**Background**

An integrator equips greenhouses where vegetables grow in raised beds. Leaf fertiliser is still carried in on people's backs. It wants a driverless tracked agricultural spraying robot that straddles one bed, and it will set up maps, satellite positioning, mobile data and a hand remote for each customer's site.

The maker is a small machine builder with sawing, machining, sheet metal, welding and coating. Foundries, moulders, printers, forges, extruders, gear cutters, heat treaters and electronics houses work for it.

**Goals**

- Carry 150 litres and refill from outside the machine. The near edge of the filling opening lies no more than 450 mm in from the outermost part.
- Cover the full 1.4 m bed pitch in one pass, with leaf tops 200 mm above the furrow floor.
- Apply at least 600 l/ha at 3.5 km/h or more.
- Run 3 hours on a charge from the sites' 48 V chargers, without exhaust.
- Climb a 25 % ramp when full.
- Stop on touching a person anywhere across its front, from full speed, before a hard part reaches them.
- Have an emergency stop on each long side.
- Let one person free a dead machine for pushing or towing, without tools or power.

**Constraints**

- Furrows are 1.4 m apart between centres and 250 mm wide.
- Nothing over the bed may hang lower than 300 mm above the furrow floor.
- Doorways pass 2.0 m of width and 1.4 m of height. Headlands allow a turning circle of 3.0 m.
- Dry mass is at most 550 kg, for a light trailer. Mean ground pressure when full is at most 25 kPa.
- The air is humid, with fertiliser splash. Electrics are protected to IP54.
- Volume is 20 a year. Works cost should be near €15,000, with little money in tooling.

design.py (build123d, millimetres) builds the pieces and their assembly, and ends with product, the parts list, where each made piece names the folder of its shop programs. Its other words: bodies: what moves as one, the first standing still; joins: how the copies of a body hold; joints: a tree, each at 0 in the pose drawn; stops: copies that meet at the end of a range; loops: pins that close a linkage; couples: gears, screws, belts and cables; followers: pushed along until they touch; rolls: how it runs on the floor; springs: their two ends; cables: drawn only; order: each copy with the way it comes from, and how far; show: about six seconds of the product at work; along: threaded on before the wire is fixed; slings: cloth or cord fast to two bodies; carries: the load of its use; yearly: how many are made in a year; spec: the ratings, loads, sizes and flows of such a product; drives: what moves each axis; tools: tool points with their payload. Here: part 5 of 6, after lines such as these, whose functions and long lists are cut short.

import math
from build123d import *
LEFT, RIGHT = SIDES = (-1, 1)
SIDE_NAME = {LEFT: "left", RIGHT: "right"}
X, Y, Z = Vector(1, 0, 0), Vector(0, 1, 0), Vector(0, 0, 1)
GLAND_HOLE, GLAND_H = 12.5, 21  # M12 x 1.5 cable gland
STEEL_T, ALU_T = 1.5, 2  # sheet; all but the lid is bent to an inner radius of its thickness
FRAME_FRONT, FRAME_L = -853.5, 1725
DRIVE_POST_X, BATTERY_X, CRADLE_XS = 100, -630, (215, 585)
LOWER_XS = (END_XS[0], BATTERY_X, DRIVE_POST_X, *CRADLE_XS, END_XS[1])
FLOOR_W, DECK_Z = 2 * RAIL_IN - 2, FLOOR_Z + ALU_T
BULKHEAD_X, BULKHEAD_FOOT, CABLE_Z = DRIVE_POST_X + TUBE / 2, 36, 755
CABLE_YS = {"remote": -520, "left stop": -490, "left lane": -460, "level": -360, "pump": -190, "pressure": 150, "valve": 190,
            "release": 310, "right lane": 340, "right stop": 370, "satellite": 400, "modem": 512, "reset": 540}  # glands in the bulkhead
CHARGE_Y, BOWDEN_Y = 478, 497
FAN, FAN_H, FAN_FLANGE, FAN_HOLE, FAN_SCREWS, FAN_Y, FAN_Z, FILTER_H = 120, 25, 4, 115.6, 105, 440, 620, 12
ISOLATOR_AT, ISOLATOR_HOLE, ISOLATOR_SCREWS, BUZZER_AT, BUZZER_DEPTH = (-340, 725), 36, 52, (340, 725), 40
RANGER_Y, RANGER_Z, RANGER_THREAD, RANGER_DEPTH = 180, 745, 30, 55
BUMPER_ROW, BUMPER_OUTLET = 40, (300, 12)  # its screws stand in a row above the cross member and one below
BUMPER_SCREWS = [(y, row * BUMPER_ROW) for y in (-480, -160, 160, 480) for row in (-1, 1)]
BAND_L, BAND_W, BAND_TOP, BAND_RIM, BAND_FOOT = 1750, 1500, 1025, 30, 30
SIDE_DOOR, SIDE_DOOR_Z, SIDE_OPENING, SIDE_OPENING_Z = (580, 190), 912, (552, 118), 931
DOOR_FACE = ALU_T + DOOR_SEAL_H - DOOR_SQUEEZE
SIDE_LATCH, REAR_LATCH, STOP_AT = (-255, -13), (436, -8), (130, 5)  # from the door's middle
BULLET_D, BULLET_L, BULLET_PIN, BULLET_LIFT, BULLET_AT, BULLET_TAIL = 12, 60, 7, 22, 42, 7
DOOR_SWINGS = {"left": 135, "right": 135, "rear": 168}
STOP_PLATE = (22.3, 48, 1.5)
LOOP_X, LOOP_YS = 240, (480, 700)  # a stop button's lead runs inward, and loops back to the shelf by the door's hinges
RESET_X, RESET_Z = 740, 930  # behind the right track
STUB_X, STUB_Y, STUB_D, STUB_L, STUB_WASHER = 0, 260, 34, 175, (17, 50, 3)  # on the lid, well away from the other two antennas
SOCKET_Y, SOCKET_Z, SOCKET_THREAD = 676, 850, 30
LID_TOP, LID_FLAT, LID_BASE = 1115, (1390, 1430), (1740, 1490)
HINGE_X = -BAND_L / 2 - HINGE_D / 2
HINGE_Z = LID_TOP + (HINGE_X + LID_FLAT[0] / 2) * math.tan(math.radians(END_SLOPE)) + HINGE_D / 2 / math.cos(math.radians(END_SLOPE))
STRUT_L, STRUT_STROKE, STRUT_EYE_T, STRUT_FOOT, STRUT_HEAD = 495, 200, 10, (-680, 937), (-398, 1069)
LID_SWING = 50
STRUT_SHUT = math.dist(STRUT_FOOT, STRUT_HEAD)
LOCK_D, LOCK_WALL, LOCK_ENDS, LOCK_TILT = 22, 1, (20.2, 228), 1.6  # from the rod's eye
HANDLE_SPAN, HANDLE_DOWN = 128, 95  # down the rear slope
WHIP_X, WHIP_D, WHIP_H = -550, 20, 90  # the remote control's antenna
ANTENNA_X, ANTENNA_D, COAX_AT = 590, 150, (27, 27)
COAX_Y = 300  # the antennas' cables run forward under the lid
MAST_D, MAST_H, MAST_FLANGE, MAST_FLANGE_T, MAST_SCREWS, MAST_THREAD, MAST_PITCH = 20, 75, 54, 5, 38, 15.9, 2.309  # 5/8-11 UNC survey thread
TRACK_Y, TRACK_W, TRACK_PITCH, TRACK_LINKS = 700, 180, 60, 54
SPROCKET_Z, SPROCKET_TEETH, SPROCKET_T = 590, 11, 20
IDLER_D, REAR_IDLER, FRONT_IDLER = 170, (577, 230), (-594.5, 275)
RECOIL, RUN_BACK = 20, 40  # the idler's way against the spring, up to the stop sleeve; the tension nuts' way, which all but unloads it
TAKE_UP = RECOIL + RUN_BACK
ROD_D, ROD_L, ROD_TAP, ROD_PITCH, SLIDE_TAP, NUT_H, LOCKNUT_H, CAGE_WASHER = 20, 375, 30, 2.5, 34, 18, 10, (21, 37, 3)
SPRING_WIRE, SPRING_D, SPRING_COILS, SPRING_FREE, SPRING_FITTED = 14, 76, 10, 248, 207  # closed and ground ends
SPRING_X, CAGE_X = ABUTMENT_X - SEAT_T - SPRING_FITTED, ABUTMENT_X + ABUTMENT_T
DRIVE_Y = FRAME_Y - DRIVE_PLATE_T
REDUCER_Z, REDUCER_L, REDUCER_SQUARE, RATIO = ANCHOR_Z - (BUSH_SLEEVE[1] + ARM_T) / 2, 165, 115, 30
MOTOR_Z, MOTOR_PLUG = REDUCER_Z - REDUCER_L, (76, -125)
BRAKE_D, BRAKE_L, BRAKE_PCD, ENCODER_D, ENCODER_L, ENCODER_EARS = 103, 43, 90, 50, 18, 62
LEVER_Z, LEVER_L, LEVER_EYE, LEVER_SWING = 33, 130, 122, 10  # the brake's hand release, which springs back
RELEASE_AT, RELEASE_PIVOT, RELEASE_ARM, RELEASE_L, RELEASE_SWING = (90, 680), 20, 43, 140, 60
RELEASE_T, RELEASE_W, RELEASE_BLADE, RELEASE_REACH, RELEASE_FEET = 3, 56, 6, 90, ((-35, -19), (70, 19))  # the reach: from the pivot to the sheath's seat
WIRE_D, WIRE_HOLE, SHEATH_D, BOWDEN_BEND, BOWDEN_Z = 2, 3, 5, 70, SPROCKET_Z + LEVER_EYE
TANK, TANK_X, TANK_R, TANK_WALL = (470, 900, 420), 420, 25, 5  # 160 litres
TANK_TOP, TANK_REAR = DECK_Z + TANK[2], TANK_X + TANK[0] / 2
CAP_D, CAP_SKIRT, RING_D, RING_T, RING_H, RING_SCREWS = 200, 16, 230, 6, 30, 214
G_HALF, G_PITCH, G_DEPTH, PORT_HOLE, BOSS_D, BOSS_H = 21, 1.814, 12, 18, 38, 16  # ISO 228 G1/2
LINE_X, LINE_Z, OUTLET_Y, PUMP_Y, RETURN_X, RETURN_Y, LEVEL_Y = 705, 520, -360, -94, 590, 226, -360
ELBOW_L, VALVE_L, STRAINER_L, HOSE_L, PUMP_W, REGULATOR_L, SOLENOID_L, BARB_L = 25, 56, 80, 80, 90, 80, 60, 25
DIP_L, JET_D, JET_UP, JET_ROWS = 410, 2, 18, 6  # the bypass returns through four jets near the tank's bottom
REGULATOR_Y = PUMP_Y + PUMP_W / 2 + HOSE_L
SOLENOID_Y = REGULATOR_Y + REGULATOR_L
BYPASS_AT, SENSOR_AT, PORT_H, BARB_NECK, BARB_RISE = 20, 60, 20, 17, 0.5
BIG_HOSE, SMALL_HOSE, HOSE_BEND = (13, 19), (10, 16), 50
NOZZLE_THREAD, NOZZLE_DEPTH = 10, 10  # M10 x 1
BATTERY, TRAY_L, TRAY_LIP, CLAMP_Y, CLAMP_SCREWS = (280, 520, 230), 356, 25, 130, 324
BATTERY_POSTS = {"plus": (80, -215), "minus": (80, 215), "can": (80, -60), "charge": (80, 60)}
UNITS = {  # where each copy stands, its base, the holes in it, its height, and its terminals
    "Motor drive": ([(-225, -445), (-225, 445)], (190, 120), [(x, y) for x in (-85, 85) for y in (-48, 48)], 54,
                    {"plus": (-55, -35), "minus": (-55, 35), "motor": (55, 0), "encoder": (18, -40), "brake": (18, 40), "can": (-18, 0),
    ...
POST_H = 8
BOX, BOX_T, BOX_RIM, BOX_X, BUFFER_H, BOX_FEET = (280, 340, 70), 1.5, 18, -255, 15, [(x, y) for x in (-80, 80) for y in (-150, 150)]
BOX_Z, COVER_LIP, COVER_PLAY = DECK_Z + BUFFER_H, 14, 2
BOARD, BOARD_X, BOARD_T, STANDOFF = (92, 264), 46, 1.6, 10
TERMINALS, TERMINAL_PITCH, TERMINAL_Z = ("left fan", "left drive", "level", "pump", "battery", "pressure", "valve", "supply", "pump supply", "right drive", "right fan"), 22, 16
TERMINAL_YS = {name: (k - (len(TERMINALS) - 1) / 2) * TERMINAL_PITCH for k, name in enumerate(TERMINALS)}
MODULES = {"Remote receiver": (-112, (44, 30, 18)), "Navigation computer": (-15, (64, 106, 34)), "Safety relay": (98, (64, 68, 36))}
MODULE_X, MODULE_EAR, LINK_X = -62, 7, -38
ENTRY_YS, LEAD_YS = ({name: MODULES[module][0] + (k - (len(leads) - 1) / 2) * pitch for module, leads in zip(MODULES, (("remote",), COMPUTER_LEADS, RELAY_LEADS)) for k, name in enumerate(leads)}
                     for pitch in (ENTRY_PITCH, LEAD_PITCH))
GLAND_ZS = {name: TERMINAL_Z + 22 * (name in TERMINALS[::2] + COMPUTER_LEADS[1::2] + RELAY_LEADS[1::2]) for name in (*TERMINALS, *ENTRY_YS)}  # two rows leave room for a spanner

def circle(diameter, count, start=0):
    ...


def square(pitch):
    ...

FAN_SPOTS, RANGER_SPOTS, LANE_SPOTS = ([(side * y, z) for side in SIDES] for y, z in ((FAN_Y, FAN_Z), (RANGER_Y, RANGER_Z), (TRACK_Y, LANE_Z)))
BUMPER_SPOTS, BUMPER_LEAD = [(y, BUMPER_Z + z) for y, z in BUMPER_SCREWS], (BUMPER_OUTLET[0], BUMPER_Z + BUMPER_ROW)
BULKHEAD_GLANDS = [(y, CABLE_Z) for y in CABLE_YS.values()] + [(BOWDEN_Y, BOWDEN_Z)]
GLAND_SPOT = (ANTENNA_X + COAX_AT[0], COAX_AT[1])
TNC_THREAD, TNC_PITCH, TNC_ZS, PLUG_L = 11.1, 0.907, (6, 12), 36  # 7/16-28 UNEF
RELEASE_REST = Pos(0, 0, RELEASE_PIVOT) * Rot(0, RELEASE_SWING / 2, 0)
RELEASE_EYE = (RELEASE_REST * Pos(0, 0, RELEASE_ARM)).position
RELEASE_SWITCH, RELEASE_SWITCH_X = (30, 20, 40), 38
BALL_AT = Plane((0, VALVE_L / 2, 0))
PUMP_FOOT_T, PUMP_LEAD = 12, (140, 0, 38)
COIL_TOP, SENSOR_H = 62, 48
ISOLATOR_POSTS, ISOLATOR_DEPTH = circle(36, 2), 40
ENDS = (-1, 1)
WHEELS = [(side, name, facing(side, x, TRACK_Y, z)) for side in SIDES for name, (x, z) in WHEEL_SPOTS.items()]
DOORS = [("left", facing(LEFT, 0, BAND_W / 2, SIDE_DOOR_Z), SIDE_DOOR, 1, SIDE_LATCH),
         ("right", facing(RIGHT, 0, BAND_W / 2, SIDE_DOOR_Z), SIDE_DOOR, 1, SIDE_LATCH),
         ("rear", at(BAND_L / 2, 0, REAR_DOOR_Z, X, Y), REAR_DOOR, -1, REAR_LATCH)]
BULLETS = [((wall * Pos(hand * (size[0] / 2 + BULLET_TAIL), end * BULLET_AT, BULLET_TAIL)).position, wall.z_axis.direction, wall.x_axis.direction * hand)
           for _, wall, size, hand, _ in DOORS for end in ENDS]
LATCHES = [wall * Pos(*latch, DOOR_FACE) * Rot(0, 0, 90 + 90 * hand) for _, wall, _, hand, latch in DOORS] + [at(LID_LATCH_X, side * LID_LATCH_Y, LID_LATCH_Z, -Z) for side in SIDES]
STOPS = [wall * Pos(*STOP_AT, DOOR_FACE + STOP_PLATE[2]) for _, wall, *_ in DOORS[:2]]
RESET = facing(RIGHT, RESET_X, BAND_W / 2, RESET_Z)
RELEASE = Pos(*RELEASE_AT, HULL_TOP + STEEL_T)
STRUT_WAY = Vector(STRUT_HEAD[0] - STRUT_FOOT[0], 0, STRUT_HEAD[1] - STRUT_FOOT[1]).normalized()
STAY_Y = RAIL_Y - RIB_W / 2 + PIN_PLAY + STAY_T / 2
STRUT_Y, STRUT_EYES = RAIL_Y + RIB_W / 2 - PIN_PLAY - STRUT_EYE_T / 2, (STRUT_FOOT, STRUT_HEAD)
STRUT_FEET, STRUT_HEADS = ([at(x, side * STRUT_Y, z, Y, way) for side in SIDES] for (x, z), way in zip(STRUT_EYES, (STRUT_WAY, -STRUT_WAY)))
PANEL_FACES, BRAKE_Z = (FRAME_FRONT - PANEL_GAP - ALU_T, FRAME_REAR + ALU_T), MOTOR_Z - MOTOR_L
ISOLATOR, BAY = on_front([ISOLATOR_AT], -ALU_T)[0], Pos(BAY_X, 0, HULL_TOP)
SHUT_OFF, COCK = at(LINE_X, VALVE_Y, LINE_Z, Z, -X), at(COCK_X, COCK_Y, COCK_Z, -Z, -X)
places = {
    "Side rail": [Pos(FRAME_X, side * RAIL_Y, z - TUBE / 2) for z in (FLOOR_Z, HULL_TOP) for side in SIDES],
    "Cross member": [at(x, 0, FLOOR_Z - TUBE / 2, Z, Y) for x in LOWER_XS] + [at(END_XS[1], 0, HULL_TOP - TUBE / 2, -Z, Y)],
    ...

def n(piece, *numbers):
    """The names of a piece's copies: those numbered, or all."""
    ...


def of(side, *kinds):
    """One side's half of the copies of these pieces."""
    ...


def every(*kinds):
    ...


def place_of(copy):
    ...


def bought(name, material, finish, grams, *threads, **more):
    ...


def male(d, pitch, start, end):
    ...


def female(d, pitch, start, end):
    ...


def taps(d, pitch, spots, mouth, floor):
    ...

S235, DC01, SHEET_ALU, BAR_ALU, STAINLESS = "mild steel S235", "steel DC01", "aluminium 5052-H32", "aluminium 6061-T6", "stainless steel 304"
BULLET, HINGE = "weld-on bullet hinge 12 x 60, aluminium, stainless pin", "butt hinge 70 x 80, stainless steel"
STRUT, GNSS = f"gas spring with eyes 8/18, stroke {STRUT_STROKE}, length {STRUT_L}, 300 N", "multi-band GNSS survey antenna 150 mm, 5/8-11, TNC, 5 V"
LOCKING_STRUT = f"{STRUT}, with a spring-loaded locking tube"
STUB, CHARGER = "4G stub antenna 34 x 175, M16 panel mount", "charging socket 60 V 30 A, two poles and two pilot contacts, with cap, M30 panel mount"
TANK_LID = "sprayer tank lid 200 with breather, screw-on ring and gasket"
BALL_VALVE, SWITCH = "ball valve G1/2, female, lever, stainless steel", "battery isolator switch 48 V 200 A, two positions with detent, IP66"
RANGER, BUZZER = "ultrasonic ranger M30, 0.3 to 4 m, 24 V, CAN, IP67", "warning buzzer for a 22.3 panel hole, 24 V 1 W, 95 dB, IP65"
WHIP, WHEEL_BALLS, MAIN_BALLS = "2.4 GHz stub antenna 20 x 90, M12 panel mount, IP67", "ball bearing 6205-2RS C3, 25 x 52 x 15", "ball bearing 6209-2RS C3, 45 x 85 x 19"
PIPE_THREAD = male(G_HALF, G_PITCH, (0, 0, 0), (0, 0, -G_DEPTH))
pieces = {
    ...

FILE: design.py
    "Safety edge": bought("safety bumper 100 x 300 x 1640 on an aluminium rail, ISO 13856-3, switching travel 25, overtravel 175, 8.2 kOhm, IP65", "aluminium rail, skinned polyurethane", "black rubber", 4800,
                          *taps(5, 0.8, BUMPER_SCREWS, 0, 9)),
    "Ranger": bought(RANGER, "PBT-GF30", "black plastic", 90, male(RANGER_THREAD, 1.5, (0, 0, -0.5), (0, 0, -20))),
    "Ranger nut": bought(RANGER, "PA6", "black plastic", 5, female(RANGER_THREAD, 1.5, (0, 0, 0), (0, 0, 5))),
    "Buzzer": bought(BUZZER, "PA6", "black plastic", 25, male(22, 1.5, (0, 0, -0.5), (0, 0, -20))),
    "Buzzer nut": bought(BUZZER, "PA6", "grey plastic", 4, female(22, 1.5, (0, 0, 0), (0, 0, 5))),
    "Remote antenna": bought(WHIP, "ASA", "black plastic", 45, male(12, 1.5, (0, 0, -0.5), (0, 0, -12))),
    "Remote antenna nut": bought(WHIP, "brass", "nickel", 5, female(12, 1.5, (0, 0, 0), (0, 0, 5))),
    "Data antenna": bought(STUB, "ASA", "black plastic", 140, male(16, 1.5, (0, 0, -0.5), (0, 0, -14))),
    "Data antenna nut": bought(STUB, "brass", "nickel", 8, female(16, 1.5, (0, 0, 0), (0, 0, 5))),
    "Charging socket": bought(CHARGER, "PA6", "#40272b plastic", 70, male(SOCKET_THREAD, 1.5, (0, 0, -0.5), (0, 0, -26))),
    "Charging socket nut": bought(CHARGER, "PA6", "black plastic", 5, female(SOCKET_THREAD, 1.5, (0, 0, 0), (0, 0, 5))),
    "Fan": bought("fan 120 x 120 x 25, 24 V 4 W, 135 m3/h, IP55", "PBT-GF30", "black plastic", 150),
    "Fan filter": bought("louvred fan filter 120 with mat and gasket, IP54", "ABS", "black plastic", 70),
    "Lid hinge base": bought(HINGE, STAINLESS, "stainless steel", 80),
    "Lid hinge flap": bought(HINGE, STAINLESS, "stainless steel", 60),
    "Gas spring tube": bought(STRUT, S235, "black paint", 158),
    "Gas spring rod": bought(STRUT, "steel C45", "chrome", 115),
    "Locking gas spring tube": bought(LOCKING_STRUT, S235, "black paint", 158),
    "Locking gas spring rod": bought(LOCKING_STRUT, "steel C45", "chrome", 115),
    "Locking tube": bought(LOCKING_STRUT, S235, "orange paint", 105),
    "Lid handle": bought("bow handle 128, M6 feet", "aluminium", "black paint", 60, *taps(6, 1, circle(HANDLE_SPAN, 2), 0, 12)),
    "Antenna base": bought(GNSS, "aluminium", "#27362f paint", 330, female(MAST_THREAD, MAST_PITCH, (0, 0, 0), (0, 0, 20)), male(TNC_THREAD, TNC_PITCH, (*COAX_AT, TNC_ZS[0]), (*COAX_AT, TNC_ZS[1] + 2))),
    "Antenna plug": bought("TNC plug with boot for 5 mm coax", "brass", "black rubber", 18, female(TNC_THREAD, TNC_PITCH, (0, 0, TNC_ZS[1] - TNC_ZS[0]), (0, 0, 0))),
    "Antenna radome": bought(GNSS, "ASA", "white plastic", 70),

    "Fill basket": bought("tank fill basket 168 x 150", "PP", "white plastic", 150),
    "Tank ring": bought(TANK_LID, "PP", "black plastic", 240, male(CAP_D, 6, (0, 0, RING_H - CAP_SKIRT), (0, 0, RING_H - 1))),
    "Tank cap": bought(TANK_LID, "PP", "black plastic", 220, female(CAP_D, 6, (0, 0, -CAP_SKIRT), (0, 0, 2))),
    "Tank boss": bought("spin-weld tank boss G1/2", "HDPE", "white plastic", 12, female(G_HALF, G_PITCH, (0, 0, BOSS_H), (0, 0, 2))),
    "Elbow tail": bought("elbow hose tail G1/2 x 13", "PP", "black plastic", 22, PIPE_THREAD),
    "Hose tail": bought("hose tail G1/2 x 13", "PP", "black plastic", 11, PIPE_THREAD),
    "Pick-up": bought("suction hose 12.5 x 19, 470 long", "rubber EPDM", "black rubber", 90, flexible=True, tube=BIG_HOSE[1]),
    "Pick-up foot": bought("weighted suction foot with a side hose tail 13, stainless steel", "stainless steel 316", "stainless steel", 250),
    "Return tail": bought("hose tail G1/2 x 10, stainless steel", STAINLESS, "stainless steel", 70, PIPE_THREAD),
    "Dip plug": bought("socket plug M10 x 1, DIN 906, stainless steel", STAINLESS, "stainless steel", 4, male(NOZZLE_THREAD, 1, (0, 0, 0), (0, 0, -8))),
    "Level sensor": bought("ultrasonic level sensor G1/2, 24 V, 4-20 mA", "PP", "black plastic", 60, PIPE_THREAD),
    "Pressure sensor": bought("pressure transmitter 10 bar, M10 x 1, 24 V, 4-20 mA", "stainless steel 316", "stainless steel", 50, male(NOZZLE_THREAD, 1, (0, 0, 0), (0, 0, -8))),
    "Outlet elbow": bought("tank outlet elbow G1/2, male, with an inner hose tail 13", "PP", "black plastic", 35, male(G_HALF, G_PITCH, (TANK_REAR + BOSS_H - LINE_X, 0, 0), (TANK_REAR + BOSS_H - LINE_X - G_DEPTH, 0, 0)),
                           male(G_HALF, G_PITCH, (0, ELBOW_L, 0), (0, ELBOW_L + G_DEPTH, 0))),
    "Ball valve body": bought(BALL_VALVE, "stainless steel 316", "stainless steel", 150, female(G_HALF, G_PITCH, (0, 0, 0), (0, G_DEPTH + 1, 0)),
                              female(G_HALF, G_PITCH, (0, VALVE_L, 0), (0, VALVE_L - G_DEPTH - 1, 0))),
    "Ball valve plug": bought(BALL_VALVE, "stainless steel 316", "blue paint", 70),
    "Strainer": bought("suction strainer G1/2, female, with clear bowl, 50 mesh", "PP", "grey plastic", 100, female(G_HALF, G_PITCH, (0, 0, 0), (0, G_DEPTH + 1, 0)),
                       female(G_HALF, G_PITCH, (0, STRAINER_L, 0), (0, STRAINER_L - G_DEPTH - 1, 0))),
    "Pump": bought("self-priming diaphragm pump 24 V 100 W, 10 l/min at 4 bar, with pressure switch", "PP", "black plastic", 2600),
    "Regulator": bought("pressure regulator 1 to 6 bar with bypass", "PP", "black plastic", 220, female(G_HALF, G_PITCH, (0, REGULATOR_L, 0), (0, REGULATOR_L - G_DEPTH - 1, 0)),
                        female(NOZZLE_THREAD, 1, (0, SENSOR_AT, PORT_H), (0, SENSOR_AT, PORT_H - 10))),
    "Solenoid valve": bought("solenoid valve 2/2 for liquids, G1/2 x 10, 24 V 8 W, closed at rest", "PP", "dark grey plastic", 240, male(G_HALF, G_PITCH, (0, 0, 0), (0, -G_DEPTH, 0))),
    "Pump hose": bought("braided spray hose 13 x 19, 80 long", "rubber EPDM", "#5c1f28 rubber", 15, flexible=True, tube=BIG_HOSE[1]),
    "Suction hose": bought("braided spray hose 13 x 19, 515 long", "rubber EPDM", "#5c1f28 rubber", 95, flexible=True, tube=BIG_HOSE[1]),
    "Strainer hose": bought("braided spray hose 13 x 19, 540 long", "rubber EPDM", "#5c1f28 rubber", 100, flexible=True, tube=BIG_HOSE[1]),
    "Drain hose": bought("braided spray hose 13 x 19, 320 long", "rubber EPDM", "#5c1f28 rubber", 60, flexible=True, tube=BIG_HOSE[1]),
    "Bypass hose": bought("braided spray hose 10 x 16, 710 long", "rubber EPDM", "#5c1f28 rubber", 110, flexible=True, tube=SMALL_HOSE[1]),
    "Feed hose": bought("braided spray hose 10 x 16, 750 long", "rubber EPDM", "#5c1f28 rubber", 115, flexible=True, tube=SMALL_HOSE[1]),
    "Large hose clip": bought("worm-drive hose clip 16-25", STAINLESS, "stainless steel", 12),
    "Small hose clip": bought("worm-drive hose clip 12-20", STAINLESS, "stainless steel", 11),
    "Nozzle": bought("hollow-cone nozzle M10 x 1, ceramic tip, 0.8 l/min at 3 bar, with anti-drip check valve 0.7 bar", STAINLESS, "stainless steel", 17, male(NOZZLE_THREAD, 1, (0, 0, 0), (0, 0, -NOZZLE_DEPTH))),
    "Bar clip": bought("bare stainless pipe clip for 12 mm tube, 15 x 0.8 band, one M6 screw", STAINLESS, "stainless steel", 9, flexible=True),

    "Battery": bought("LiFePO4 battery 48 V 100 Ah with management board, protection, thermistors, CAN and a fused charge port switched by its pilot contacts", "steel case", "#2c4a78 paint", 45000),
    "Motor drive": bought("brushless servo drive 48 V, 50 A, 100 A peak, CAN, safe torque off, 24 V brake output fed from its STO input", "aluminium", "dark grey paint", 1300),
    "Main fuse": bought("fuse holder with ANL fuse 125 A 80 V", "PA6", "black plastic", 140),
    "Branch fuse": bought("two-way fuse holder with fuses 10 A 80 V", "PA6", "black plastic", 60),
    "Brake fuse": bought("fuse holder with blade fuse 5 A 32 V and a through terminal for the return", "PA6", "black plastic", 40),
    "Contactor": bought("sealed DC contactor 48 V 200 A, coil 24 V 2 W, with precharge circuit and feedback contact", "PA6", "black plastic", 450),
    "Bus bar": bought("bus bar 250 A, five M8 studs, insulated base", "copper", "tinned copper", 280),
    "Converter": bought("DC-DC converter 48 V to 24 V 10 A, short-circuit proof, two pairs of output terminals", "aluminium", "aluminium", 500),
    "Isolator body": bought(SWITCH, "PA6", "black plastic", 220, *taps(4, 0.7, square(ISOLATOR_SCREWS), 0, -12)),
    "Isolator knob": bought(SWITCH, "PA6", "red plastic", 20),
    "Remote receiver": bought("radio remote receiver 2.4 GHz, S.BUS, 5 V, with antenna socket and fail-safe stop contact", "ABS", "black plastic", 20),
    "Navigation computer": bought("navigation computer with RTK receiver, inertial unit and 4G modem, CAN, watchdog contact and buzzer output, 24 V 10 W", "aluminium", "blue anodised aluminium", 320),
    "Safety relay": bought("safety relay, two channels, with safety edge input, monitored reset, feedback loop and volt-free contacts for 4 A DC-13, 24 V 2 W", "PA6", "yellow plastic", 150),
}

bodies, joints, joins, couples, followers, loops, slings, springs, stops, drives, order = {"frame": n("Side rail", 1)}, [], [], [], [], [], [], [], [], [], []


def joint(name, kind, on, copies, where, axis, **more):
    bodies[name] = copies
    joints.append({"name": name, "type": kind, "on": on, "moves": name, "at": list(Vector(where)), "axis": list(axis), **more})


def join(how, some, others):
    """Joins each of some to each of others."""
    joins.extend([a, b, how] for a in some for b in others)


def pair(how, some, others):
    """Joins some, in equal shares, to the others in turn."""
    joins.extend([a, others[k * len(others) // len(some)], how] for k, a in enumerate(some))


def lock(screws, tapped_pieces):
    pair("glue", screws, tapped_pieces)


def put(copies, way=None, travel=60, **more):
    return [{"put": copies, **({"from": list(way), "travel": travel} if way else {}), **more}]


def fit(copies, travel=30, way=1):
    """Puts each copy in along its own z, those that share a direction in one step."""
    ways = {}
    for copy in copies:
        ways.setdefault(tuple(round(v * way, 4) for v in place_of(copy).z_axis.direction), []).append(copy)
    return [{"put": some, "from": list(direction), "travel": travel} for direction, some in ways.items()]


def group(name, *steps):
    return [{"group": name, "steps": [step for some in steps for step in some]}]


# Main frame: MIG-welded in a jig, then powder-coated as one
LOWER_MEMBERS, UPPER_MEMBERS = n("Cross member")[:-1] + n("Track bearer"), n("Cross member")[-1:] + n("Bay member")
SHELVES = {LEFT: n("Shelf"), RIGHT: n("Right shelf")}
join("weld", LOWER_MEMBERS, n("Side rail", 1, 2))
join("weld", UPPER_MEMBERS, n("Side rail", 3, 4))
for k, side in enumerate(SIDES, 1):
    join("weld", of(side, "Corner post", "Drive post", "Hull side"), n("Side rail", k, k + 2))
    join("weld", of(side, "Drive plate"), of(side, "Drive post"))
    join("weld", of(side, "Hull side"), of(side, "Drive plate", "Drive post", "Corner post"))  # one closed seam round the shaft's hole; stitches on the posts
    join("weld", of(side, "Strut lug", "Bay ledge") + SHELVES[side], n("Side rail", k + 2))
    join("weld", of(side, "Arm anchor"), of(side, "Drive post")[:1])
    join("weld", of(side, "Gusset"), of(side, "Hull side"))
    join("weld", of(side, "Gusset")[:1], SHELVES[side])
pair("weld", n("Joint pad")[:8], n("Track bearer") * 2)
pair("weld", n("Panel tab"), n("Corner post"))
join("weld", n("Bay ledge"), n("Bay member"))  # sealed all round and ground flush under the gasket
join("weld", n("Strainer holder"), UPPER_MEMBERS[:1])
pair("crimp", n("Rivet nut"), every("Bay member", "Bay ledge"))
join("weld", every("Bar bracket", "Drain holder"), n("Cross member", len(LOWER_XS)))
join("press", n("Release nut"), n("Right shelf"))
order += put(n("Side rail", 1)) + put(LOWER_MEMBERS, Y) + put(n("Side rail", 2), Y) + put(n("Joint pad")[:8] + every("Bar bracket", "Drain holder"), -Z)
order += put(every("Corner post", "Drive post"), Z) + put(n("Drive plate"), Z, 300) + put(n("Side rail", 3, 4), Z) + put(UPPER_MEMBERS, Z)
order += fit(every("Panel tab", "Arm anchor"), way=-1) + put(every("Strut lug", "Bay ledge", "Strainer holder"), Z)
for side in SIDES:
    order += put(of(side, "Hull side"), Y * side) + put(SHELVES[side], Z) + put(of(side, "Gusset"), Y * side, 160)
order += fit(every("Release nut", "Rivet nut"))

# Track units
for k, side in enumerate(SIDES, 1):
    hand, out, uprights = SIDE_NAME[side], Y * side, of(side, "Upright")
    join("weld", uprights + of(side, "Beam web", "Idler ear"), of(side, "Track beam"))
    pair("weld", uprights, [of(side, "Outrigger")[0], *of(side, "Inner rail"), of(side, "Outrigger")[1], *of(side, "Outer rail") * 3])
    join("weld", of(side, "Outer rail", "Inner rail"), of(side, "Outrigger"))
    join("weld", of(side, "Tow eye"), of(side, "Outrigger")[:1])
    join("weld", of(side, "Guide plate"), uprights[0::3] + of(side, "Guide tube"))
    join("weld", of(side, "Abutment"), uprights[1::3])
    join("weld", of(side, "Weld nut"), of(side, "Guide tube"))
    join("weld", of(side, "Slide bar", "Idler fork"), of(side, "Fork yoke"))
    lock(of(side, "Tension rod"), of(side, "Slide bar"))
    pads = n("Joint pad")[4 + 4 * k:8 + 4 * k]
    pair("weld", pads, of(side, "Outrigger"))
    tension_axis = (SPRING_X, side * TRACK_Y, FRONT_IDLER[1])
    run_back, seats = 360 * RUN_BACK / ROD_PITCH, n("Spring seat", k, k + 2)
    # As the track stretches, the cage nut is run back by up to 15 and the tension nuts follow it, which moves this range forward
    joint(f"{hand} tensioner", "slide", "frame", of(side, "Idler fork", "Fork yoke", "Slide bar", "Tension rod", "Cage washer", "Cage nut", "Cage locknut"), tension_axis, X,
          range=[0, TAKE_UP], after={f"{hand} tension nut": run_back})  # with the nuts as set, the sleeve ends it at the recoil
    joint(f"{hand} tension nut", "screw", f"{hand} tensioner", of(side, "Tension nut", "Tension locknut"), tension_axis, -X, pitch=ROD_PITCH, range=[0, run_back],
          holds_by=of(side, "Tension locknut", "Tension rod"))
    joint(f"{hand} spring seat", "slide", f"{hand} tensioner", seats[:1] + of(side, "Stop sleeve"), tension_axis, -X, range=[0, RUN_BACK])
    followers.append({"joint": f"{hand} spring seat", "between": seats[:1] + of(side, "Tension nut"), "toward": 1})
    springs.append({"copy": f"Tension spring-{k}", "from": [f"{hand} spring seat", list(tension_axis)], "to": ["frame", [SPRING_X + SPRING_FITTED, *tension_axis[1:]]]})
    stops.append({"joint": f"{hand} tensioner", "at": 0, "between": of(side, "Cage washer", "Abutment")})
    stops.append({"joint": f"{hand} tensioner", "at": TAKE_UP, "between": of(side, "Stop sleeve") + seats[1:]})
    stops.append({"joint": f"{hand} tension nut", "at": run_back, "between": of(side, "Tension locknut", "Slide bar")})
    bearings = [n("Main bearing inner", j) + n("Main bearing outer", j) for j in (k, k + 2)]
    joint(f"{hand} sprocket", "hinge", "frame", of(side, "Drive shaft", "Hub key", "Set screw", "Sprocket hub", "Sprocket", "Sprocket screw", "End washer",
                                                   "Shaft bolt", "Reducer output") + n("Main bearing inner", k, k + 2), (0, side * TRACK_Y, SPROCKET_Z), -Y)
    wheels, bolts = [], []
    for j, (wheel_side, name, place) in enumerate(WHEELS):
        if wheel_side != side:
            continue
        kinds = ("Road roller", "Roller axle") if "roller" in name else ("Idler", "Front axle" if "front" in name else "Rear axle")
        wheel, axle = (n(kind, places[kind].index(place) + 1) for kind in kinds)
        inner, outer, clips, seals, ends = (n(kind, 2 * j + 1, 2 * j + 2) for kind in ("Wheel bearing inner", "Wheel bearing outer", "Wheel circlip", "Wheel seal", "Axle bolt"))
        carrier = f"{hand} tensioner" if name == "front idler" else "frame"
        bodies[carrier] += axle + inner + ends
        joint(f"{hand} {name}", "hinge", carrier, wheel + outer + clips + seals, place.position, -Y)
        couples.append({"follows": f"{hand} {name}", "drive": f"{hand} sprocket", "between": wheel + of(side, "Sprocket"), "belt": f"Track-{k}"})
        lock(ends, axle)
        join("press", outer + seals, wheel)  # the inner rings, which stand still, slip onto the axle up to its collar
        join("snap", clips, wheel)
        order += group(f"{hand} {name}", put(wheel), put([inner[0], outer[0]], out), put(clips[:1], out), put(axle, -out, 180), put([inner[1], outer[1]], -out, 90), put(clips[1:], -out, 90), fit(seals, 60))
        wheels += put([f"@{hand} {name}"], *((-Z, 150) if "roller" in name else (X * (1 if "rear" in name else -1), 150)))
        bolts += ends
    order += group(f"{hand} fork", put(of(side, "Idler fork")), put(of(side, "Fork yoke"), X), put(of(side, "Slide bar"), X))
    order += group(f"{hand} spring", put(seats[:1]), put(of(side, "Stop sleeve"), X), put(of(side, "Tension spring"), X, SPRING_FITTED), put(seats[1:], X))
    order += group(f"{hand} track frame", put(of(side, "Track beam")), put(of(side, "Beam web"), -Z, 150), put(uprights, Z), *[put([ear], Y * end) for ear, end in zip(of(side, "Idler ear"), ENDS)],
                   put(of(side, "Guide plate", "Abutment"), Z, 200), put(of(side, "Guide tube"), -X, 130), put(of(side, "Weld nut"), out),
                   put(of(side, "Outrigger"), Z), put(of(side, "Inner rail"), Z), put(of(side, "Outer rail"), out), put(pads, Z), put(of(side, "Tow eye"), -Z),
                   put([f"@{hand} fork"], -X, 230), put([f"@{hand} spring"], Z, 200), put(of(side, "Tension nut"), Z, 200), put(of(side, "Tension locknut"), Z, 200), put(of(side, "Tension rod"), X, ROD_L + 20),
                   *[put(of(side, kind), X) for kind in ("Cage washer", "Cage nut", "Cage locknut")], fit(of(side, "Grease nipple")), wheels, fit(bolts))
    order += put([f"@{hand} track frame"], -Z, 100) + fit(of(side, "Joint bolt"), 40) + put(of(side, "Joint nut"), path=[[0, 0, 25], list(out * -60), [0, 0, 450]])

    # Final drive
    joint(f"{hand} motor", "hinge", "frame", of(side, "Motor rotor", "Reducer input", "Brake disc", "Encoder disc"), (0, side * (DRIVE_Y + MOTOR_Z), SPROCKET_Z), -Y)
    couples.append({"follows": f"{hand} motor", "drive": f"{hand} sprocket", "ratio": RATIO, "between": of(side, "Reducer input", "Reducer output"), "unit": True})
    drives.append({"joint": f"{hand} sprocket", "by": of(side, "Motor stator", "Motor rotor"), "rated": 135, "peak": 270, "speed": 600, "brake": True})
    joint(f"{hand} brake release", "hinge", "frame", of(side, "Brake lever"), (0, side * (DRIVE_Y + BRAKE_Z - LEVER_Z), SPROCKET_Z), X * side, range=[0, LEVER_SWING])
    couples.append({"follows": f"{hand} brake release", "drive": "release lever", "ratio": LEVER_SWING / RELEASE_SWING, "cable": True})
    join("press", n("Main bearing inner", k, k + 2) + of(side, "Hub key"), of(side, "Drive shaft"))
    join("press", of(side, "Shaft seal"), of(side, "Bearing housing"))  # the outer rings, whose load stands still, slip in between its shoulder and the circlip
    join("press", of(side, "Arm bush"), of(side, "Torque arm"))
    join("snap", of(side, "Main circlip"), of(side, "Bearing housing"))
    join("press", of(side, "Brake disc", "Encoder disc"), of(side, "Motor rotor"))  # the brake's hub is keyed, and the encoder's has a set screw
    for screw, tapped_piece in (("Housing screw", "Drive plate"), ("Arm bolt", "Arm anchor"), ("Reducer screw", "Reducer housing"), ("Motor screw", "Reducer housing"),
                                ("Brake screw", "Motor stator"), ("Encoder screw", "Brake coil"), ("Set screw", "Reducer output"), ("Sprocket screw", "Sprocket hub"), ("Shaft bolt", "Drive shaft")):
        lock(of(side, screw), of(side, tapped_piece))
    order += group(f"{hand} cartridge", put(of(side, "Drive shaft")), put(bearings[0], -out, 110), put(bearings[1], out, 120), put(of(side, "Bearing housing"), out, 190),
                   put(of(side, "Main circlip"), -out, 90), put(of(side, "Shaft seal"), out, 100), put(of(side, "Hub key")[:1], Z))
    order += group(f"{hand} gear motor", put(of(side, "Reducer housing", "Reducer output", "Reducer input")), put(of(side, "Torque arm"), out), put(of(side, "Arm bush"), out), fit(of(side, "Reducer screw"), 40),
                   put(of(side, "Motor stator", "Motor rotor"), -out), fit(of(side, "Motor screw")), put(of(side, "Brake coil", "Brake disc", "Brake lever"), -out, 70), fit(of(side, "Brake screw"), 60),
                   put(of(side, "Encoder head", "Encoder disc"), -out), fit(of(side, "Encoder screw")))

# The edges of floor and bulkhead, and the hull sides' seams on rails and posts, have a bead of polyurethane sealant, and the pipe threads have sealing tape; neither is drawn
join("press", n("Floor nut"), n("Floor"))
join("snap", n("Bay drain"), n("Floor"))
order += group("floor", put(n("Floor")), fit(n("Floor nut"))) + put(["@floor"], path=[[0, 0, 8], [FRAME_L + 20, 0, 0]]) + fit(every("Floor screw", "Bay drain"))
for side in SIDES:
    order += put(of(side, "Housing O-ring"), path=[[0, -side * 100, 0], [0, 0, 400]])
    order += put([f"@{SIDE_NAME[side]} cartridge"], path=[[0, -side * 230, 0], [0, 0, 400]]) + fit(of(side, "Housing screw"), 40)
for side in SIDES:
    order += put([f"@{SIDE_NAME[side]} gear motor"], path=[[0, -side * 80, 0], [0, 0, 400]]) + fit(of(side, "Arm bolt"), 50) + fit(of(side, "Set screw"), 15)
order += put(n("Hub key", 2, 4), Z) + fit(n("Sprocket hub"), 80) + fit(n("Sprocket"), 70) + fit(n("Sprocket screw"), 40) + fit(n("End washer")) + fit(n("Shaft bolt"), 40)
# With the tension nuts run back, the cage nut draws the idler in by the whole take-up, which gives 84 of slack; the track is then worked over one wheel after another from the side
order += put(n("Track"), in_place="wound")

# Spray system and electrics
join("snap", n("Hose grommet"), n("Floor"))
join("weld", n("Tank boss"), n("Tank"))  # spin-welded
join("weld", every("Nozzle socket", "Feed tail"), n("Nozzle bar"))  # TIG
join("weld", n("Dip tube"), n("Return tail"))
join("press", n("Pick-up"), every("Outlet elbow", "Pick-up foot"))
join("clamp", n("Bar clip"), n("Nozzle bar"))
lock(n("Clip screw"), n("Bar bracket"))
HOSE_ENDS = [hose for hose in every("Pump hose", "Suction hose", "Strainer hose", "Drain hose", "Bypass hose", "Feed hose") for _ in ENDS]
pair("clamp", every("Large hose clip", "Small hose clip"), HOSE_ENDS)
pair("press", HOSE_ENDS, every("Pump", "Regulator") + n("Hose tail", 1, 2, 3) + n("Pump") + n("Elbow tail", 1) + n("Hose tail", 4) + every("Regulator", "Return tail", "Solenoid valve", "Feed tail"))
join("glue", n("Bay gasket"), n("Bay cover"))
join("glue", n("Panel seal"), n("Front panel"))
join("press", every("Box nut", "Standoff"), n("Control box"))
VALVES = [n("Ball valve plug", k) + n("Ball valve body", k) for k in (1, 2)]
for name, valve, place in zip(("shut-off valve", "drain valve"), VALVES, (SHUT_OFF, COCK)):
    joint(name, "hinge", "frame", valve[:1], (place * BALL_AT.location).position, -Z, range=[0, 90], holds_by=valve)
joint("isolator", "hinge", "frame", n("Isolator knob"), ISOLATOR.position, X, range=[0, 90], holds_by=every("Isolator knob", "Isolator body"))
LID_GLAND = len(BULKHEAD_GLANDS) + 1
order += group("bulkhead", put(n("Bulkhead")), fit(n("Cable gland")[:LID_GLAND - 1] + n("Large cable gland")), fit(n("Gland nut")[:LID_GLAND - 1] + n("Large gland nut"), 45))
order += put(["@bulkhead"], path=[[45, 0, 0], [0, 0, 500]]) + fit(n("Bulkhead screw")) + fit(n("Hose grommet"))
order += group("dip tube", put(n("Dip tube")), put(n("Return tail"), Z), fit(n("Dip plug")))
order += group("tank", put(n("Tank")), fit(n("Tank boss")), put(["@dip tube"], Z, DIP_L + 30), fit(n("Level sensor")), put(n("Outlet elbow"), X, 80), put(VALVES[0], -Y), fit(n("Hose tail", 1)),
               put(n("Pick-up foot"), Z, 500), put(n("Pick-up"), in_place="threaded"), put(n("Tank ring"), Z), fit(n("Ring screw")),
               *[put(n(kind, k), path=[[0, 0, -15], [-x / 2, -y / 2, 0], [0, 0, 120]]) for kind in ("Ring washer", "Ring nut") for k, (x, y) in enumerate(circle(RING_SCREWS, 6), 1)],
               put(n("Fill basket"), Z, 160), put(n("Tank cap"), Z))
order += put(["@tank"], Z, 550) + put(n("Tank strap") + n("Chock")[:-2], Z, 520) + fit(n("Chock screw")[:-4] + n("Strap screw")[:4], 520)
order += put(n("Strainer"), -Y) + fit(n("Hose tail", 3)) + fit(n("Hose tail", 2))
order += put(VALVES[1], Y) + fit(n("Hose tail", 4)) + fit(n("Elbow tail"))
order += group("pump set", put(n("Pump")), put(n("Pump hose"), Y), put(n("Large hose clip", 1), Y, 90), put(n("Large hose clip", 2), Y), put(n("Regulator"), Y), put(n("Solenoid valve"), Y), fit(n("Pressure sensor")))
order += put(["@pump set"], path=[[0, 0, 60], [300, 0, 0]]) + fit(n("Pump screw"))
for k, hose in enumerate(every("Suction hose", "Strainer hose", "Drain hose"), 2):
    order += put([hose], in_place="threaded") + put(n("Large hose clip", 2 * k - 1, 2 * k), along=hose)
order += group("bypass", put(n("Bypass hose")), put(n("Small hose clip", 1, 2), -Z, 30)) + put(["@bypass"], Z, 500)
order += put(n("Battery tray"), Z, 500) + put(n("Battery"), path=[[0, 0, 3], [-500, 0, 0]]) + put(n("Battery strap") + n("Chock")[-2:], Z, 400) + fit(n("Chock screw")[-4:] + n("Strap screw")[4:])
order += put(every(*UNITS), Z, 400) + fit(n("Unit screw"))

order += group("control box", put(n("Control box")), fit(n("Box nut")), fit(n("Standoff"), way=-1), fit(n("Cable gland")[LID_GLAND:]), fit(n("Gland nut")[LID_GLAND:], 15),
               put(every("Vehicle board", *MODULES), Z, 80), fit(every("Board screw", "Module screw")))
order += put(n("Rubber buffer"), Z) + put(["@control box"], Z, 400) + fit(n("Buffer screw")) + put(n("Control cover"), Z) + fit(n("Cover screw"), 15)
order += group("front panel", put(n("Front panel")), put(every("Panel seal", "Fan", "Isolator body", "Isolator knob"), X), fit(every("Fan filter", "Isolator screw", "Safety edge")), fit(n("Ranger", 1, 2) + n("Buzzer"), 70),
               put(n("Fan nut", 1, 2, 5, 6), -Y, 20), put(n("Fan nut", 3, 4, 7, 8), Y, 20), fit(every("Fan screw", "Edge screw")), fit(n("Ranger nut", 1, 2) + n("Buzzer nut"), 60))
order += put(["@front panel"], -X, 120) + fit(n("Panel screw", 1, 2, 3, 4))
order += group("bay cover", put(n("Bay cover")), put(n("Bay gasket"), -Z)) + put(["@bay cover"], Z, 200) + fit(n("Bay screw"))
joint("release lever", "hinge", "frame", n("Release lever"), (RELEASE * RELEASE_REST).position, -Y, range=[0, RELEASE_SWING],
      holds_by=every("Release lever", "Release bracket"))  # latched over, it frees both tracks for pushing or towing
order += put(every("Release bracket", "Release lever"), Z) + fit(n("Release screw"))

# Band, doors and lid: TIG-welded aluminium
join("weld", every("Left band", "Right band"), every("Front band", "Rear band"))
pair("weld", n("Door hinge pin"), every("Left band", "Right band", "Rear band"))
pair("weld", n("Door hinge cap"), every("Side door", "Rear door"))
join("weld", n("Door rib"), n("Rear door"))
pair("weld", n("Weld stud"), ["Side door-1", "Left band-1", "Side door-2", "Right band-1"])
pair("glue", every("Side door seal", "Rear door seal"), every("Side door", "Rear door"))
join("glue", n("Lid seal"), every("Left band", "Right band", "Front band", "Rear band"))
pair("press", n("Hinge nut"), every("Front band", "Lid"))
join("weld", every("Lid rib", "Lid cross rib", "Latch bracket"), n("Lid"))
join("weld", n("Lid cross rib"), n("Lid rib"))
pair("weld", n("Lid lug"), n("Lid rib"))
join("press", n("Post nut"), n("Lid"))
order += group("band", put(n("Front band")), put(n("Left band"), -Y), put(n("Right band"), Y), put(n("Rear band"), X), put(n("Door hinge pin"), -Z), fit(n("Hinge nut", 1, 2, 3, 4)),
               fit(n("Weld stud", 2, 4)), fit(n("Charging socket")), put(every("Reset button body", "Reset button cap"), Y),
               fit(every("Charging socket nut", "Reset button nut")), put(n("Reset button contacts"), -Y), fit(n("Ranger", 3, 4), 70), fit(n("Ranger nut", 3, 4), 60), put(n("Lid seal"), Z))
joint("reset button", "slide", "frame", n("Reset button cap"), RESET.position, -Y, range=[0, 4], holds_by=every("Reset button cap", "Reset button body"))
order += put(["@band"], Z, 250) + fit(n("Band screw"))
for side in SIDES:
    order += put(of(side, "Band shim"), path=[[0, 0, 50], [0, -side * 40, 0], [0, 0, 200]]) + put(of(side, "Shelf nut"), path=[[0, -side * 30, 0], [0, 0, 250]])
for k, (hand, wall, _, way, _) in enumerate(DOORS, 1):
    leaf, seal = every("Side door", "Rear door")[k - 1], every("Side door seal", "Rear door seal")[k - 1]
    caps, (pivot, outward, _) = n("Door hinge cap", 2 * k - 1, 2 * k), BULLETS[2 * k - 1]
    button = {part: n(f"Stop button {part}", k) if hand != "rear" else [] for part in ("plate", "body", "head", "nut", "contacts")}
    rib, stud = (n("Door rib"), []) if hand == "rear" else ([], [f"{kind}-{2 * k - 1}" for kind in ("Weld stud", "Stud washer", "Stud nut")])
    joint(f"{hand} door", "hinge", "frame", [leaf, seal, *rib, *stud, *caps, *n("Latch housing", k), *n("Latch nut", k), *button["plate"], *button["body"], *button["nut"], *button["contacts"]],
          pivot, Z * way, range=[0, DOOR_SWINGS[hand]], after={f"{hand} latch": 90}, holds_by="hand")
    joint(f"{hand} latch", "hinge", f"{hand} door", n("Latch knob", k) + n("Latch cam", k), LATCHES[k - 1].position, outward * -way, range=[0, 90], holds_by=n("Latch knob", k) + n("Latch housing", k))
    bench = put([leaf]) + put(caps, Z) + put(rib + stud[:1], -outward) + put([seal], -outward) + put(n("Latch housing", k) + n("Latch knob", k), outward) + fit(n("Latch nut", k))
    if button["head"]:
        joint(f"{hand} stop button", "slide", f"{hand} door", button["head"], STOPS[k - 1].position, -outward, range=[0, 5], holds_by=button["head"] + button["body"])
        slings.append([f"Check strap-{k}", "frame", f"{hand} door"])
        bench += put(button["plate"], outward) + put(button["body"] + button["head"], outward) + fit(button["nut"]) + put(button["contacts"], -outward)
    order += group(f"{hand} door", bench) + put([f"@{hand} door"], path=[[0, 0, BULLET_LIFT + 1], list(outward * 80)]) + put(n("Latch cam", k), path=[list(outward * -40), [0, 0, 300]])
order += put(n("Check strap"), in_place="tied") + fit(n("Stud washer"), 15) + fit(n("Stud nut"), 15)
joint("lid", "hinge", "frame", every("Lid", "Lid rib", "Lid cross rib", "Lid lug", "Latch bracket", "Lid hinge flap", "Lid handle", "Handle screw", "Antenna post", "Post screw", "Post nut", "Antenna base", "Antenna radome",
                                     "Antenna plug", "Remote antenna", "Remote antenna nut", "Data antenna", "Data antenna washer", "Data antenna nut")
      + n("Hinge screw", 5, 6, 7, 8) + n("Hinge nut", 5, 6, 7, 8) + n("Strut pin", 3, 4) + n("Stay spacer", 3, 4) + n("Strut pin nut", 3, 4) + n("Cable gland", LID_GLAND) + n("Gland nut", LID_GLAND)
      + n("Latch housing", 4, 5) + n("Latch nut", 4, 5), (HINGE_X, 0, HINGE_Z), -Y, range=[0, LID_SWING], after={f"{hand} lid latch": 90 for hand in SIDE_NAME.values()},
      holds_by="hand")  # a hand swings it; the gas springs hold it open against the stays, the locking tube locks it there, and the two latches hold it shut
STRUTS = {LEFT: every("Gas spring rod", "Gas spring tube"), RIGHT: every("Locking gas spring rod", "Locking gas spring tube", "Locking tube")}
for k, side in enumerate(SIDES, 1):
    hand, latch, stay = SIDE_NAME[side], len(DOORS) + k, of(side, "Lid stay")
    joint(f"{hand} lid latch", "hinge", "lid", n("Latch knob", latch) + n("Lid latch cam", k), LATCHES[latch - 1].position, Z, range=[0, 90], holds_by=n("Latch knob", latch) + n("Latch housing", latch))
    foot, head = ([x, side * STRUT_Y, z] for x, z in STRUT_EYES)
    joint(f"{hand} gas spring", "hinge", "frame", STRUTS[side][:1], foot, -Y)
    joint(f"{hand} gas spring stroke", "slide", f"{hand} gas spring", STRUTS[side][1:2], head, STRUT_WAY, range=[STRUT_L - STRUT_STROKE - STRUT_SHUT, STRUT_L - STRUT_SHUT])
    loops.append({"between": [f"{hand} gas spring stroke", "lid"], "at": head, "axis": [0, 1, 0]})
    joint(f"{hand} stay", "hinge", "lid", stay, (head[0], side * STAY_Y, head[2]), -Y)
    loops.append({"between": [f"{hand} stay", "frame"], "type": "slot", "at": [foot[0], side * STAY_Y, foot[2]], "axis": [0, 1, 0], "along": list(STRUT_WAY)})
    stops.append({"joint": "lid", "at": LID_SWING, "between": stay + n("Strut pin", k)})
joint("lid lock", "hinge", "right gas spring", n("Locking tube"), (STRUT_FEET[1] * Pos(LOCK_ENDS[0], 0)).position, Y, range=[0, LOCK_TILT],
      after={"lid": LID_SWING, **{f"{hand} lid latch": 90 for hand in SIDE_NAME.values()}}, holds_by=every("Locking tube", "Locking gas spring rod"))
order += group("lid", put(n("Lid")), put(n("Lid rib"), -Z), put(n("Lid cross rib"), -Z), put(every("Lid lug", "Latch bracket"), -Z), fit(n("Hinge nut", 5, 6, 7, 8) + n("Post nut")),
               fit(n("Cable gland", LID_GLAND) + every("Remote antenna", "Data antenna")), fit(n("Data antenna washer")), fit(n("Gland nut", LID_GLAND) + every("Remote antenna nut", "Data antenna nut")), *[put(n("Latch housing", k) + n("Latch knob", k), -Z) for k in (4, 5)],
               put(n("Latch nut", 4, 5), path=[[0, 0, 17], [-80, 0, 0], [0, 0, -100]]), put(n("Lid latch cam"), path=[[0, 0, 4], [-90, 0, 0], [0, 0, -100]]),
               fit(n("Lid handle")), fit(n("Handle screw")), fit(n("Antenna post")), fit(n("Post screw"), 20), put(every("Antenna base", "Antenna radome"), Z), put(n("Antenna plug"), path=[[0, 0, -8], [80, 0, 0]]),
               put(every("Lid hinge base", "Lid hinge flap"), -X), fit(n("Hinge screw", 5, 6, 7, 8)),
               *[put(STRUTS[side], -Z, 150) for side in SIDES], put(n("Stay spacer", 3, 4), -Z), put(n("Lid stay"), -Z),
               *[put(n("Strut pin", k), path=[[0, -side * 50, 0], [0, 0, -200]]) for k, side in enumerate(SIDES, 3)], fit(n("Strut pin nut", 3, 4), 15))
order += put(["@lid"], path=[[-14, 0, 0], [0, 0, 100], [44, 0, 0], [0, 0, 200]]) + fit(n("Hinge screw", 1, 2, 3, 4))
for k, side in enumerate(SIDES, 1):
    from_rear = [[1300, 0, 0], [0, -side * 290, 0], [0, 0, -250], [300, 0, 0]]  # the rear panel is still off
    order += put(n("Stay spacer", k), path=[[0, 0, -20], [80, 0, 0], [0, -side * 70, 0], *from_rear]) + put(n("Strut pin", k), path=[[0, -side * 50, 0], [80, 0, 0], *from_rear])
    order += put(n("Strut pin nut", k), path=[[0, side * 15, 0], [80, 0, 0], [0, -side * 110, 0], *from_rear])
order += group("nozzle bar", put(n("Nozzle bar")), fit(every("Nozzle socket", "Feed tail")), fit(n("Nozzle")), put(n("Bar clip"), in_place="opened"))
order += put(n("Rear panel"), X, 140) + fit(n("Panel screw", 5, 6, 7, 8)) + put(["@nozzle bar"], -Z) + fit(n("Clip screw"))
order += put(n("Feed hose"), in_place="threaded") + put(n("Small hose clip", 3, 4), along="Feed hose-1")

# Rails
#   48 V, 125 A: battery plus, main fuse, isolator, contactor, plus bar; back by the minus bar. 25 mm2; 16 mm2 to each drive (50 A, 100 A peak).
#   24 V controls: converter 1 (10 A), fed ahead of the contactor through a 10 A branch fuse. It has two branches:
#     1.3 A through the vehicle board's 3 A fuse and diode: navigation computer with rangers and buzzer (0.6 A), fans (0.35 A), the safety relay's own coils, sensors and logic;
#     2.2 A through the 5 A brake fuse and 2 x 0.75 mm2 to the safety relay's volt-free contacts, not over the board: both brakes (2.1 A), the STO inputs and the contactor's coil.
#   24 V spray, 10 A: converter 2, fed behind the contactor through a 10 A branch fuse; pump (4.2 A) and solenoid valve (0.4 A).
#   5 V, 1 A and 3.3 V, 0.3 A: regulators on the vehicle board; its processor, CAN transceiver and the remote receiver.
# Drivers and inputs
#   Each motor (phases and Hall sensors), brake (24 V 1 A) and encoder (5 V): its own drive, by three leads. Drives and battery: CAN from the vehicle board.
#   Pump, solenoid valve and both fans: MOSFET outputs of the vehicle board. Level and pressure sensors: its 4-20 mA inputs.
#   Both stop buttons, the safety edge, the brake release's switch, the receiver's stop contact (open without a link) and the computer's watchdog contact: inputs of the safety relay.
#   One of its outputs drops the contactor, which cuts the drives and the pump; the other takes the 24 V off both drives' STO inputs, and so off the brakes, which close at once.
#   It closes again only when the reset button is pressed and the contactor's feedback contact, in the coil's lead, shows it open.
#   The four rangers (CAN) and the buzzer: the navigation computer, which warns before it moves off, creeps from 2 m before an obstacle, stops at 1 m, and opens its watchdog contact if it comes nearer.
#   Nothing looks behind, so it reverses and pivots only at a creep, with the buzzer on, while the remote's hold-to-run button is held.
#   Where the computer's inertial unit reads a fall of more than 5 %, the vehicle board holds both drives to half speed.
#   Satellite and 4G antennas: coax to the navigation computer. Remote antenna: coax to the receiver.
#   Charging socket: the battery's fused charge port, by 2 x 4 mm2 and two pilot cores; the port is dead until a plug bridges the pilots, and the battery then bars driving over CAN.
# A stop button's lead is tied to the button's body and to the shelf; its loop between them is free, and rolls out as the door swings.
# The lid's cables hang free from where they turn along the hinge line down to the shelves.
# Elsewhere the cables are tied to frame, band and lid every 250; the ties are not drawn
cables = []
PLUS, MINUS, SIGNAL, SERVO, SAFETY = "red rubber", "black rubber", "grey rubber", "orange rubber", "yellow rubber"


def cable(d, finish, *corners, bend=None):
    """A cable with bends of that radius, or of 3.5 diameters; a corner is a point of the frame, or (body, point)."""
    owners, points = zip(*[(c[0], Vector(c[1])) if len(c) == 2 else ("frame", Vector(c)) for c in corners])
    ways = [(b - a).normalized() for a, b in zip(points, points[1:])]
    through = [(owners[0], points[0], ways[0])]
    for body, point, before, after in zip(owners[1:], points[1:], ways, ways[1:]):
        setback = (bend or 3.5 * d) * math.tan(math.radians(before.get_angle(after)) / 2)
        through += [(body, point - before * setback, before), (body, point + after * setback, after)] if setback > 0.1 else [(body, point, before)]
    through.append((owners[-1], points[-1], ways[-1]))
    cables.append({"d": d, "finish": finish, "through": [[body, [round(v, 2) for v in point], [round(v, 4) for v in way]] for body, point, way in through]})


def terminal(name, copy, key):
    spots, _, _, height, terminals = UNITS[name]
    return spots[copy - 1][0] + terminals[key][0], spots[copy - 1][1] + terminals[key][1], DECK_Z + height + POST_H


def battery_post(key):
    return BATTERY_X + BATTERY_POSTS[key][0], BATTERY_POSTS[key][1], DECK_Z + ALU_T + BATTERY[2] + POST_H


def rise(end, z):
    """Straight up from a terminal to the height of a run."""
    return [end, (*end[:2], z)]


def drop(end, z):
    return rise(end, z)[::-1]


def bridge(d, finish, start, end, z, *via):
    cable(d, finish, *rise(start, z), *[(*spot, z) for spot in via], *drop(end, z))


def from_box(name, z):
    """From a plug of the vehicle board, or a module's terminal, out through its gland and up to the height of a run."""
    way, y, inside = (1, TERMINAL_YS[name], BOARD_X + BOARD[0] / 2) if name in TERMINAL_YS else (-1, ENTRY_YS[name], MODULE_X - MODULES["Remote receiver" if name == "remote" else "Safety relay"][1][0] / 2)
    plug, plug_y, riser, row = BOX_X + inside, LEAD_YS.get(name, y), BOX_X + way * (BOX[0] / 2 + GLAND_H + 25), BOX_Z + GLAND_ZS[name]
    return [(plug, plug_y, BOX_Z + TERMINAL_Z), (plug + way * 11, plug_y, BOX_Z + TERMINAL_Z), (plug + way * 30, y, row), *rise((riser, y, row), z)]


def from_front(spot, depth):
    """Straight back from the end of a unit on the front panel."""
    return [(PANEL_FACES[0] + depth, *spot), (PANEL_FACES[0] + depth + 50, *spot)]


def from_bay(name, z):
    """From the control box, along a run at that height, and out through the bulkhead."""
    y = CABLE_YS[name]
    return [*from_box(name, z), (10, y, z), (60, y, CABLE_Z), (BULKHEAD_X, y, CABLE_Z)]


RISER_X = TANK_X - TANK[0] / 2 - 15  # cables climb between bulkhead and tank
ISOLATOR_IN, ISOLATOR_OUT = (from_front((ISOLATOR_AT[0] + y, ISOLATOR_AT[1]), ALU_T + ISOLATOR_DEPTH + POST_H) for y, _ in sorted(ISOLATOR_POSTS))
bridge(10, PLUS, battery_post("plus"), terminal("Main fuse", 1, "in"), 760)
cable(10, PLUS, *ISOLATOR_IN, *drop(terminal("Main fuse", 1, "out"), ISOLATOR_AT[1]))
cable(10, PLUS, *ISOLATOR_OUT, *drop(terminal("Contactor", 1, "in"), ISOLATOR_AT[1]))
bridge(10, PLUS, terminal("Contactor", 1, "out"), terminal("Bus bar", 1, 2), 592)
bridge(10, MINUS, battery_post("minus"), terminal("Bus bar", 2, 2), 760)
bridge(9, PLUS, terminal("Bus bar", 1, 0), terminal("Motor drive", 1, "plus"), 570)
bridge(9, PLUS, terminal("Bus bar", 1, 4), terminal("Motor drive", 2, "plus"), 580, (-230, -160), (-230, 370))
bridge(9, MINUS, terminal("Bus bar", 2, 0), terminal("Motor drive", 1, "minus"), 590, (-395, 200), (-395, -410))
bridge(9, MINUS, terminal("Bus bar", 2, 4), terminal("Motor drive", 2, "minus"), 570)
bridge(4, PLUS, terminal("Contactor", 1, "tap"), terminal("Branch fuse", 1, "in 1"), 572)
bridge(4, PLUS, terminal("Bus bar", 1, 3), terminal("Branch fuse", 1, "in 2"), 545)
for k in (1, 2):
    bridge(4, PLUS, terminal("Branch fuse", 1, f"out {k}"), terminal("Converter", k, "plus"), 572)
bridge(4, MINUS, terminal("Bus bar", 2, 1), terminal("Converter", 1, "minus"), 545)
bridge(4, MINUS, terminal("Bus bar", 2, 3), terminal("Converter", 2, "minus"), 545, (-240, 360))
cable(6, MINUS, *from_box("supply", 592), *drop(terminal("Converter", 1, "out"), 592))
cable(6, MINUS, *from_box("pump supply", 575), *drop(terminal("Converter", 2, "out"), 575))
bridge(5, MINUS, terminal("Converter", 1, "out 2"), terminal("Brake fuse", 1, "in"), 558)
cable(5, MINUS, *from_box("brake supply", 575), *drop(terminal("Brake fuse", 1, "out"), 575))
cable(5, SIGNAL, *from_box("coil", 602), (-330, 80, 602), *drop(terminal("Contactor", 1, "coil"), 602))
cable(5, SIGNAL, *from_box("battery", 765), *drop(battery_post("can"), 765))
cable(5, SAFETY, *from_box("sto", 614), (-330, 130, 614), *drop(terminal("Motor drive", 2, "sto in"), 614))
bridge(5, SAFETY, terminal("Motor drive", 2, "sto out"), terminal("Motor drive", 1, "sto in"), 640)
cable(5, SAFETY, *from_front(BUMPER_LEAD, 10), (-476, BUMPER_OUTLET[0], 620), (-476, ENTRY_YS["bumper"], 620), *from_box("bumper", 620)[::-1])
cable(4, MINUS, *from_front(BUZZER_AT, BUZZER_DEPTH), (-690, BUZZER_AT[0], 755), *from_box("buzzer", 755)[::-1])
for k, side in enumerate(SIDES, 1):
    hand, brake_y = SIDE_NAME[side], DRIVE_Y + BRAKE_Z
    bridge(14, SERVO, terminal("Motor drive", k, "motor"), (0, side * (DRIVE_Y + MOTOR_Z + MOTOR_PLUG[1]), SPROCKET_Z + MOTOR_PLUG[0]), 720)
    for name, d, finish, y, across, z in (("brake", 5, MINUS, brake_y - 15, BRAKE_D, 690), ("encoder", 6, "green rubber", brake_y - BRAKE_L - ENCODER_L / 2, ENCODER_D, 672)):
        cable(d, finish, *rise(terminal("Motor drive", k, name), z), *drop((-85, side * y, SPROCKET_Z), z), (-across / 2, side * y, SPROCKET_Z))
    cable(5, SIGNAL, *from_box(f"{hand} drive", 625), (-245, side * 200, 625), *drop(terminal("Motor drive", k, "can"), 625))
    fan_x = PANEL_FACES[0] + ALU_T + FAN_H / 2
    cable(4, MINUS, *from_box(f"{hand} fan", 655), (-480, side * 280, 655), (fan_x, side * 280, FAN_Z), (fan_x, side * (FAN_Y - FAN / 2), FAN_Z))
    cable(5, SIGNAL, *from_front(RANGER_SPOTS[k - 1], RANGER_DEPTH), *from_box(f"{hand} ranger", RANGER_Z)[::-1])
    lane, lane_x = f"{hand} lane", RANGER_DEPTH - BAND_L / 2
    cable(5, SIGNAL, (lane_x, *LANE_SPOTS[k - 1]), (lane_x + 50, *LANE_SPOTS[k - 1]), (-700, side * 640, 830), (100, side * 640, 830), (RISER_X, side * 640, 872),
          *drop((RISER_X, CABLE_YS[lane], CABLE_Z), 872), *from_bay(lane, 766)[::-1])
    door, face, x, z, y = f"{hand} door", BAND_W / 2 + DOOR_FACE + STOP_PLATE[2], -side * STOP_AT[0], SIDE_DOOR_Z + STOP_AT[1], CABLE_YS[f"{hand} stop"]
    loop_x, loop_in, loop_out = -side * LOOP_X, side * LOOP_YS[0], side * LOOP_YS[1]
    cable(5, SAFETY, (door, (x, side * (face - 47), z)), (door, (x, side * (face - 70), z)), (x, loop_in, z), (loop_x, loop_in, 860), (loop_x, loop_out, 830),
          (RISER_X, side * 610, 860), *drop((RISER_X, y, CABLE_Z), 860), *from_bay(f"{hand} stop", 802)[::-1])
cable(5, SAFETY, *from_bay("reset", 778), (600, CABLE_YS["reset"], CABLE_Z), (RESET_X, CABLE_YS["reset"], RESET_Z), (RESET_X, BAND_W / 2 - 47, RESET_Z))

# The brake release: its switch's lead, the Bowden cable's sheath, and the wire inside it
switch_lead, sheath_end, wire_end = (tuple(RELEASE.position + spot) for spot in (Vector(RELEASE_SWITCH_X, -RELEASE_SWITCH[1] / 2, RELEASE_SWITCH[2] - 10), Vector(RELEASE_REACH, 0, RELEASE_EYE.Z), RELEASE_EYE))
cable(5, SAFETY, switch_lead, (switch_lead[0], 655, switch_lead[2]), (switch_lead[0], 625, 884), (RISER_X, 560, 884), *drop((RISER_X, CABLE_YS["release"], CABLE_Z), 884), *from_bay("release", 812)[::-1])
EYE_Y = DRIVE_Y + BRAKE_Z - LEVER_Z + 8  # the outer faces of the hand releases' eyes
BOWDEN = [("right brake release", (0, EYE_Y, BOWDEN_Z)), ("right brake release", (0, EYE_Y + 20, BOWDEN_Z)), (40, 330, BOWDEN_Z), (40, BOWDEN_Y, BOWDEN_Z),
          *rise((290, BOWDEN_Y, BOWDEN_Z), sheath_end[2]), (290, *sheath_end[1:]), sheath_end]
cable(SHEATH_D, "black plastic", *BOWDEN, bend=BOWDEN_BEND)
cable(WIRE_D, "stainless steel", ("left brake release", (0, -EYE_Y, BOWDEN_Z)), *BOWDEN, ("release lever", wire_end), bend=BOWDEN_BEND)

# Over the tank to the spray system
WET_ENDS = {"level": (TANK_X, LEVEL_Y, TANK_TOP + BOSS_H + SENSOR_H), "pump": (LINE_X + PUMP_LEAD[0], PUMP_Y, LINE_Z + PUMP_LEAD[2]),
            "pressure": (LINE_X, REGULATOR_Y + SENSOR_AT, LINE_Z + PORT_H + SENSOR_H), "valve": (LINE_X, SOLENOID_Y + SOLENOID_L / 2, LINE_Z + COIL_TOP)}
for name, d, turn_x, turn_z in (("level", 5, 300, 1000), ("pump", 7, 780, 620), ("pressure", 5, LINE_X, 660), ("valve", 5, 745, 630)):
    y, over_tank = CABLE_YS[name], TANK_TOP + 30
    cable(d, MINUS, *from_bay(name, CABLE_Z), *rise((RISER_X, y, CABLE_Z), over_tank), *rise((turn_x, y, over_tank), turn_z), *drop(WET_ENDS[name], turn_z))

# Antennas, charging, and the leads inside the control box; the lid's three cables cross to the frame along its hinge line and run back along the shelves
for name, side, start in (("satellite", RIGHT, (*GLAND_SPOT, LID_TOP + MAST_H + TNC_ZS[0] - PLUG_L)), ("remote", LEFT, (WHIP_X, 0, LID_TOP - 12))):
    cable(5, MINUS, *[("lid", point) for point in (*rise(start, 1072), (start[0], side * COAX_Y, 1072), (-700, side * COAX_Y, 1072), (-830, side * COAX_Y, 1020))],
          (-815, side * 625, 985), (-800, side * 625, 830), (RISER_X, side * 625, 830), *drop((RISER_X, CABLE_YS[name], CABLE_Z), 830), *from_bay(name, 778)[::-1])
cable(5, MINUS, *[("lid", point) for point in (*rise((STUB_X, STUB_Y, LID_TOP - 14), 1072), (-700, STUB_Y, 1072), (-822, STUB_Y, 1003))],
      (-802, 610, 965), (-788, 610, 830), (60, 610, 830), (130, 610, 845), (200, 610, 845), *drop((200, CABLE_YS["modem"], CABLE_Z), 845), *from_bay("modem", 790)[::-1])  # it passes over the satellite antenna's cable
cable(12, SERVO, *rise(battery_post("charge"), 800), (-400, CHARGE_Y, CABLE_Z), (BULKHEAD_X, CHARGE_Y, CABLE_Z), (560, CHARGE_Y, CABLE_Z), (700, CHARGE_Y, SOCKET_Z), (790, SOCKET_Y, SOCKET_Z),
      (BAND_L / 2 - 26, SOCKET_Y, SOCKET_Z))
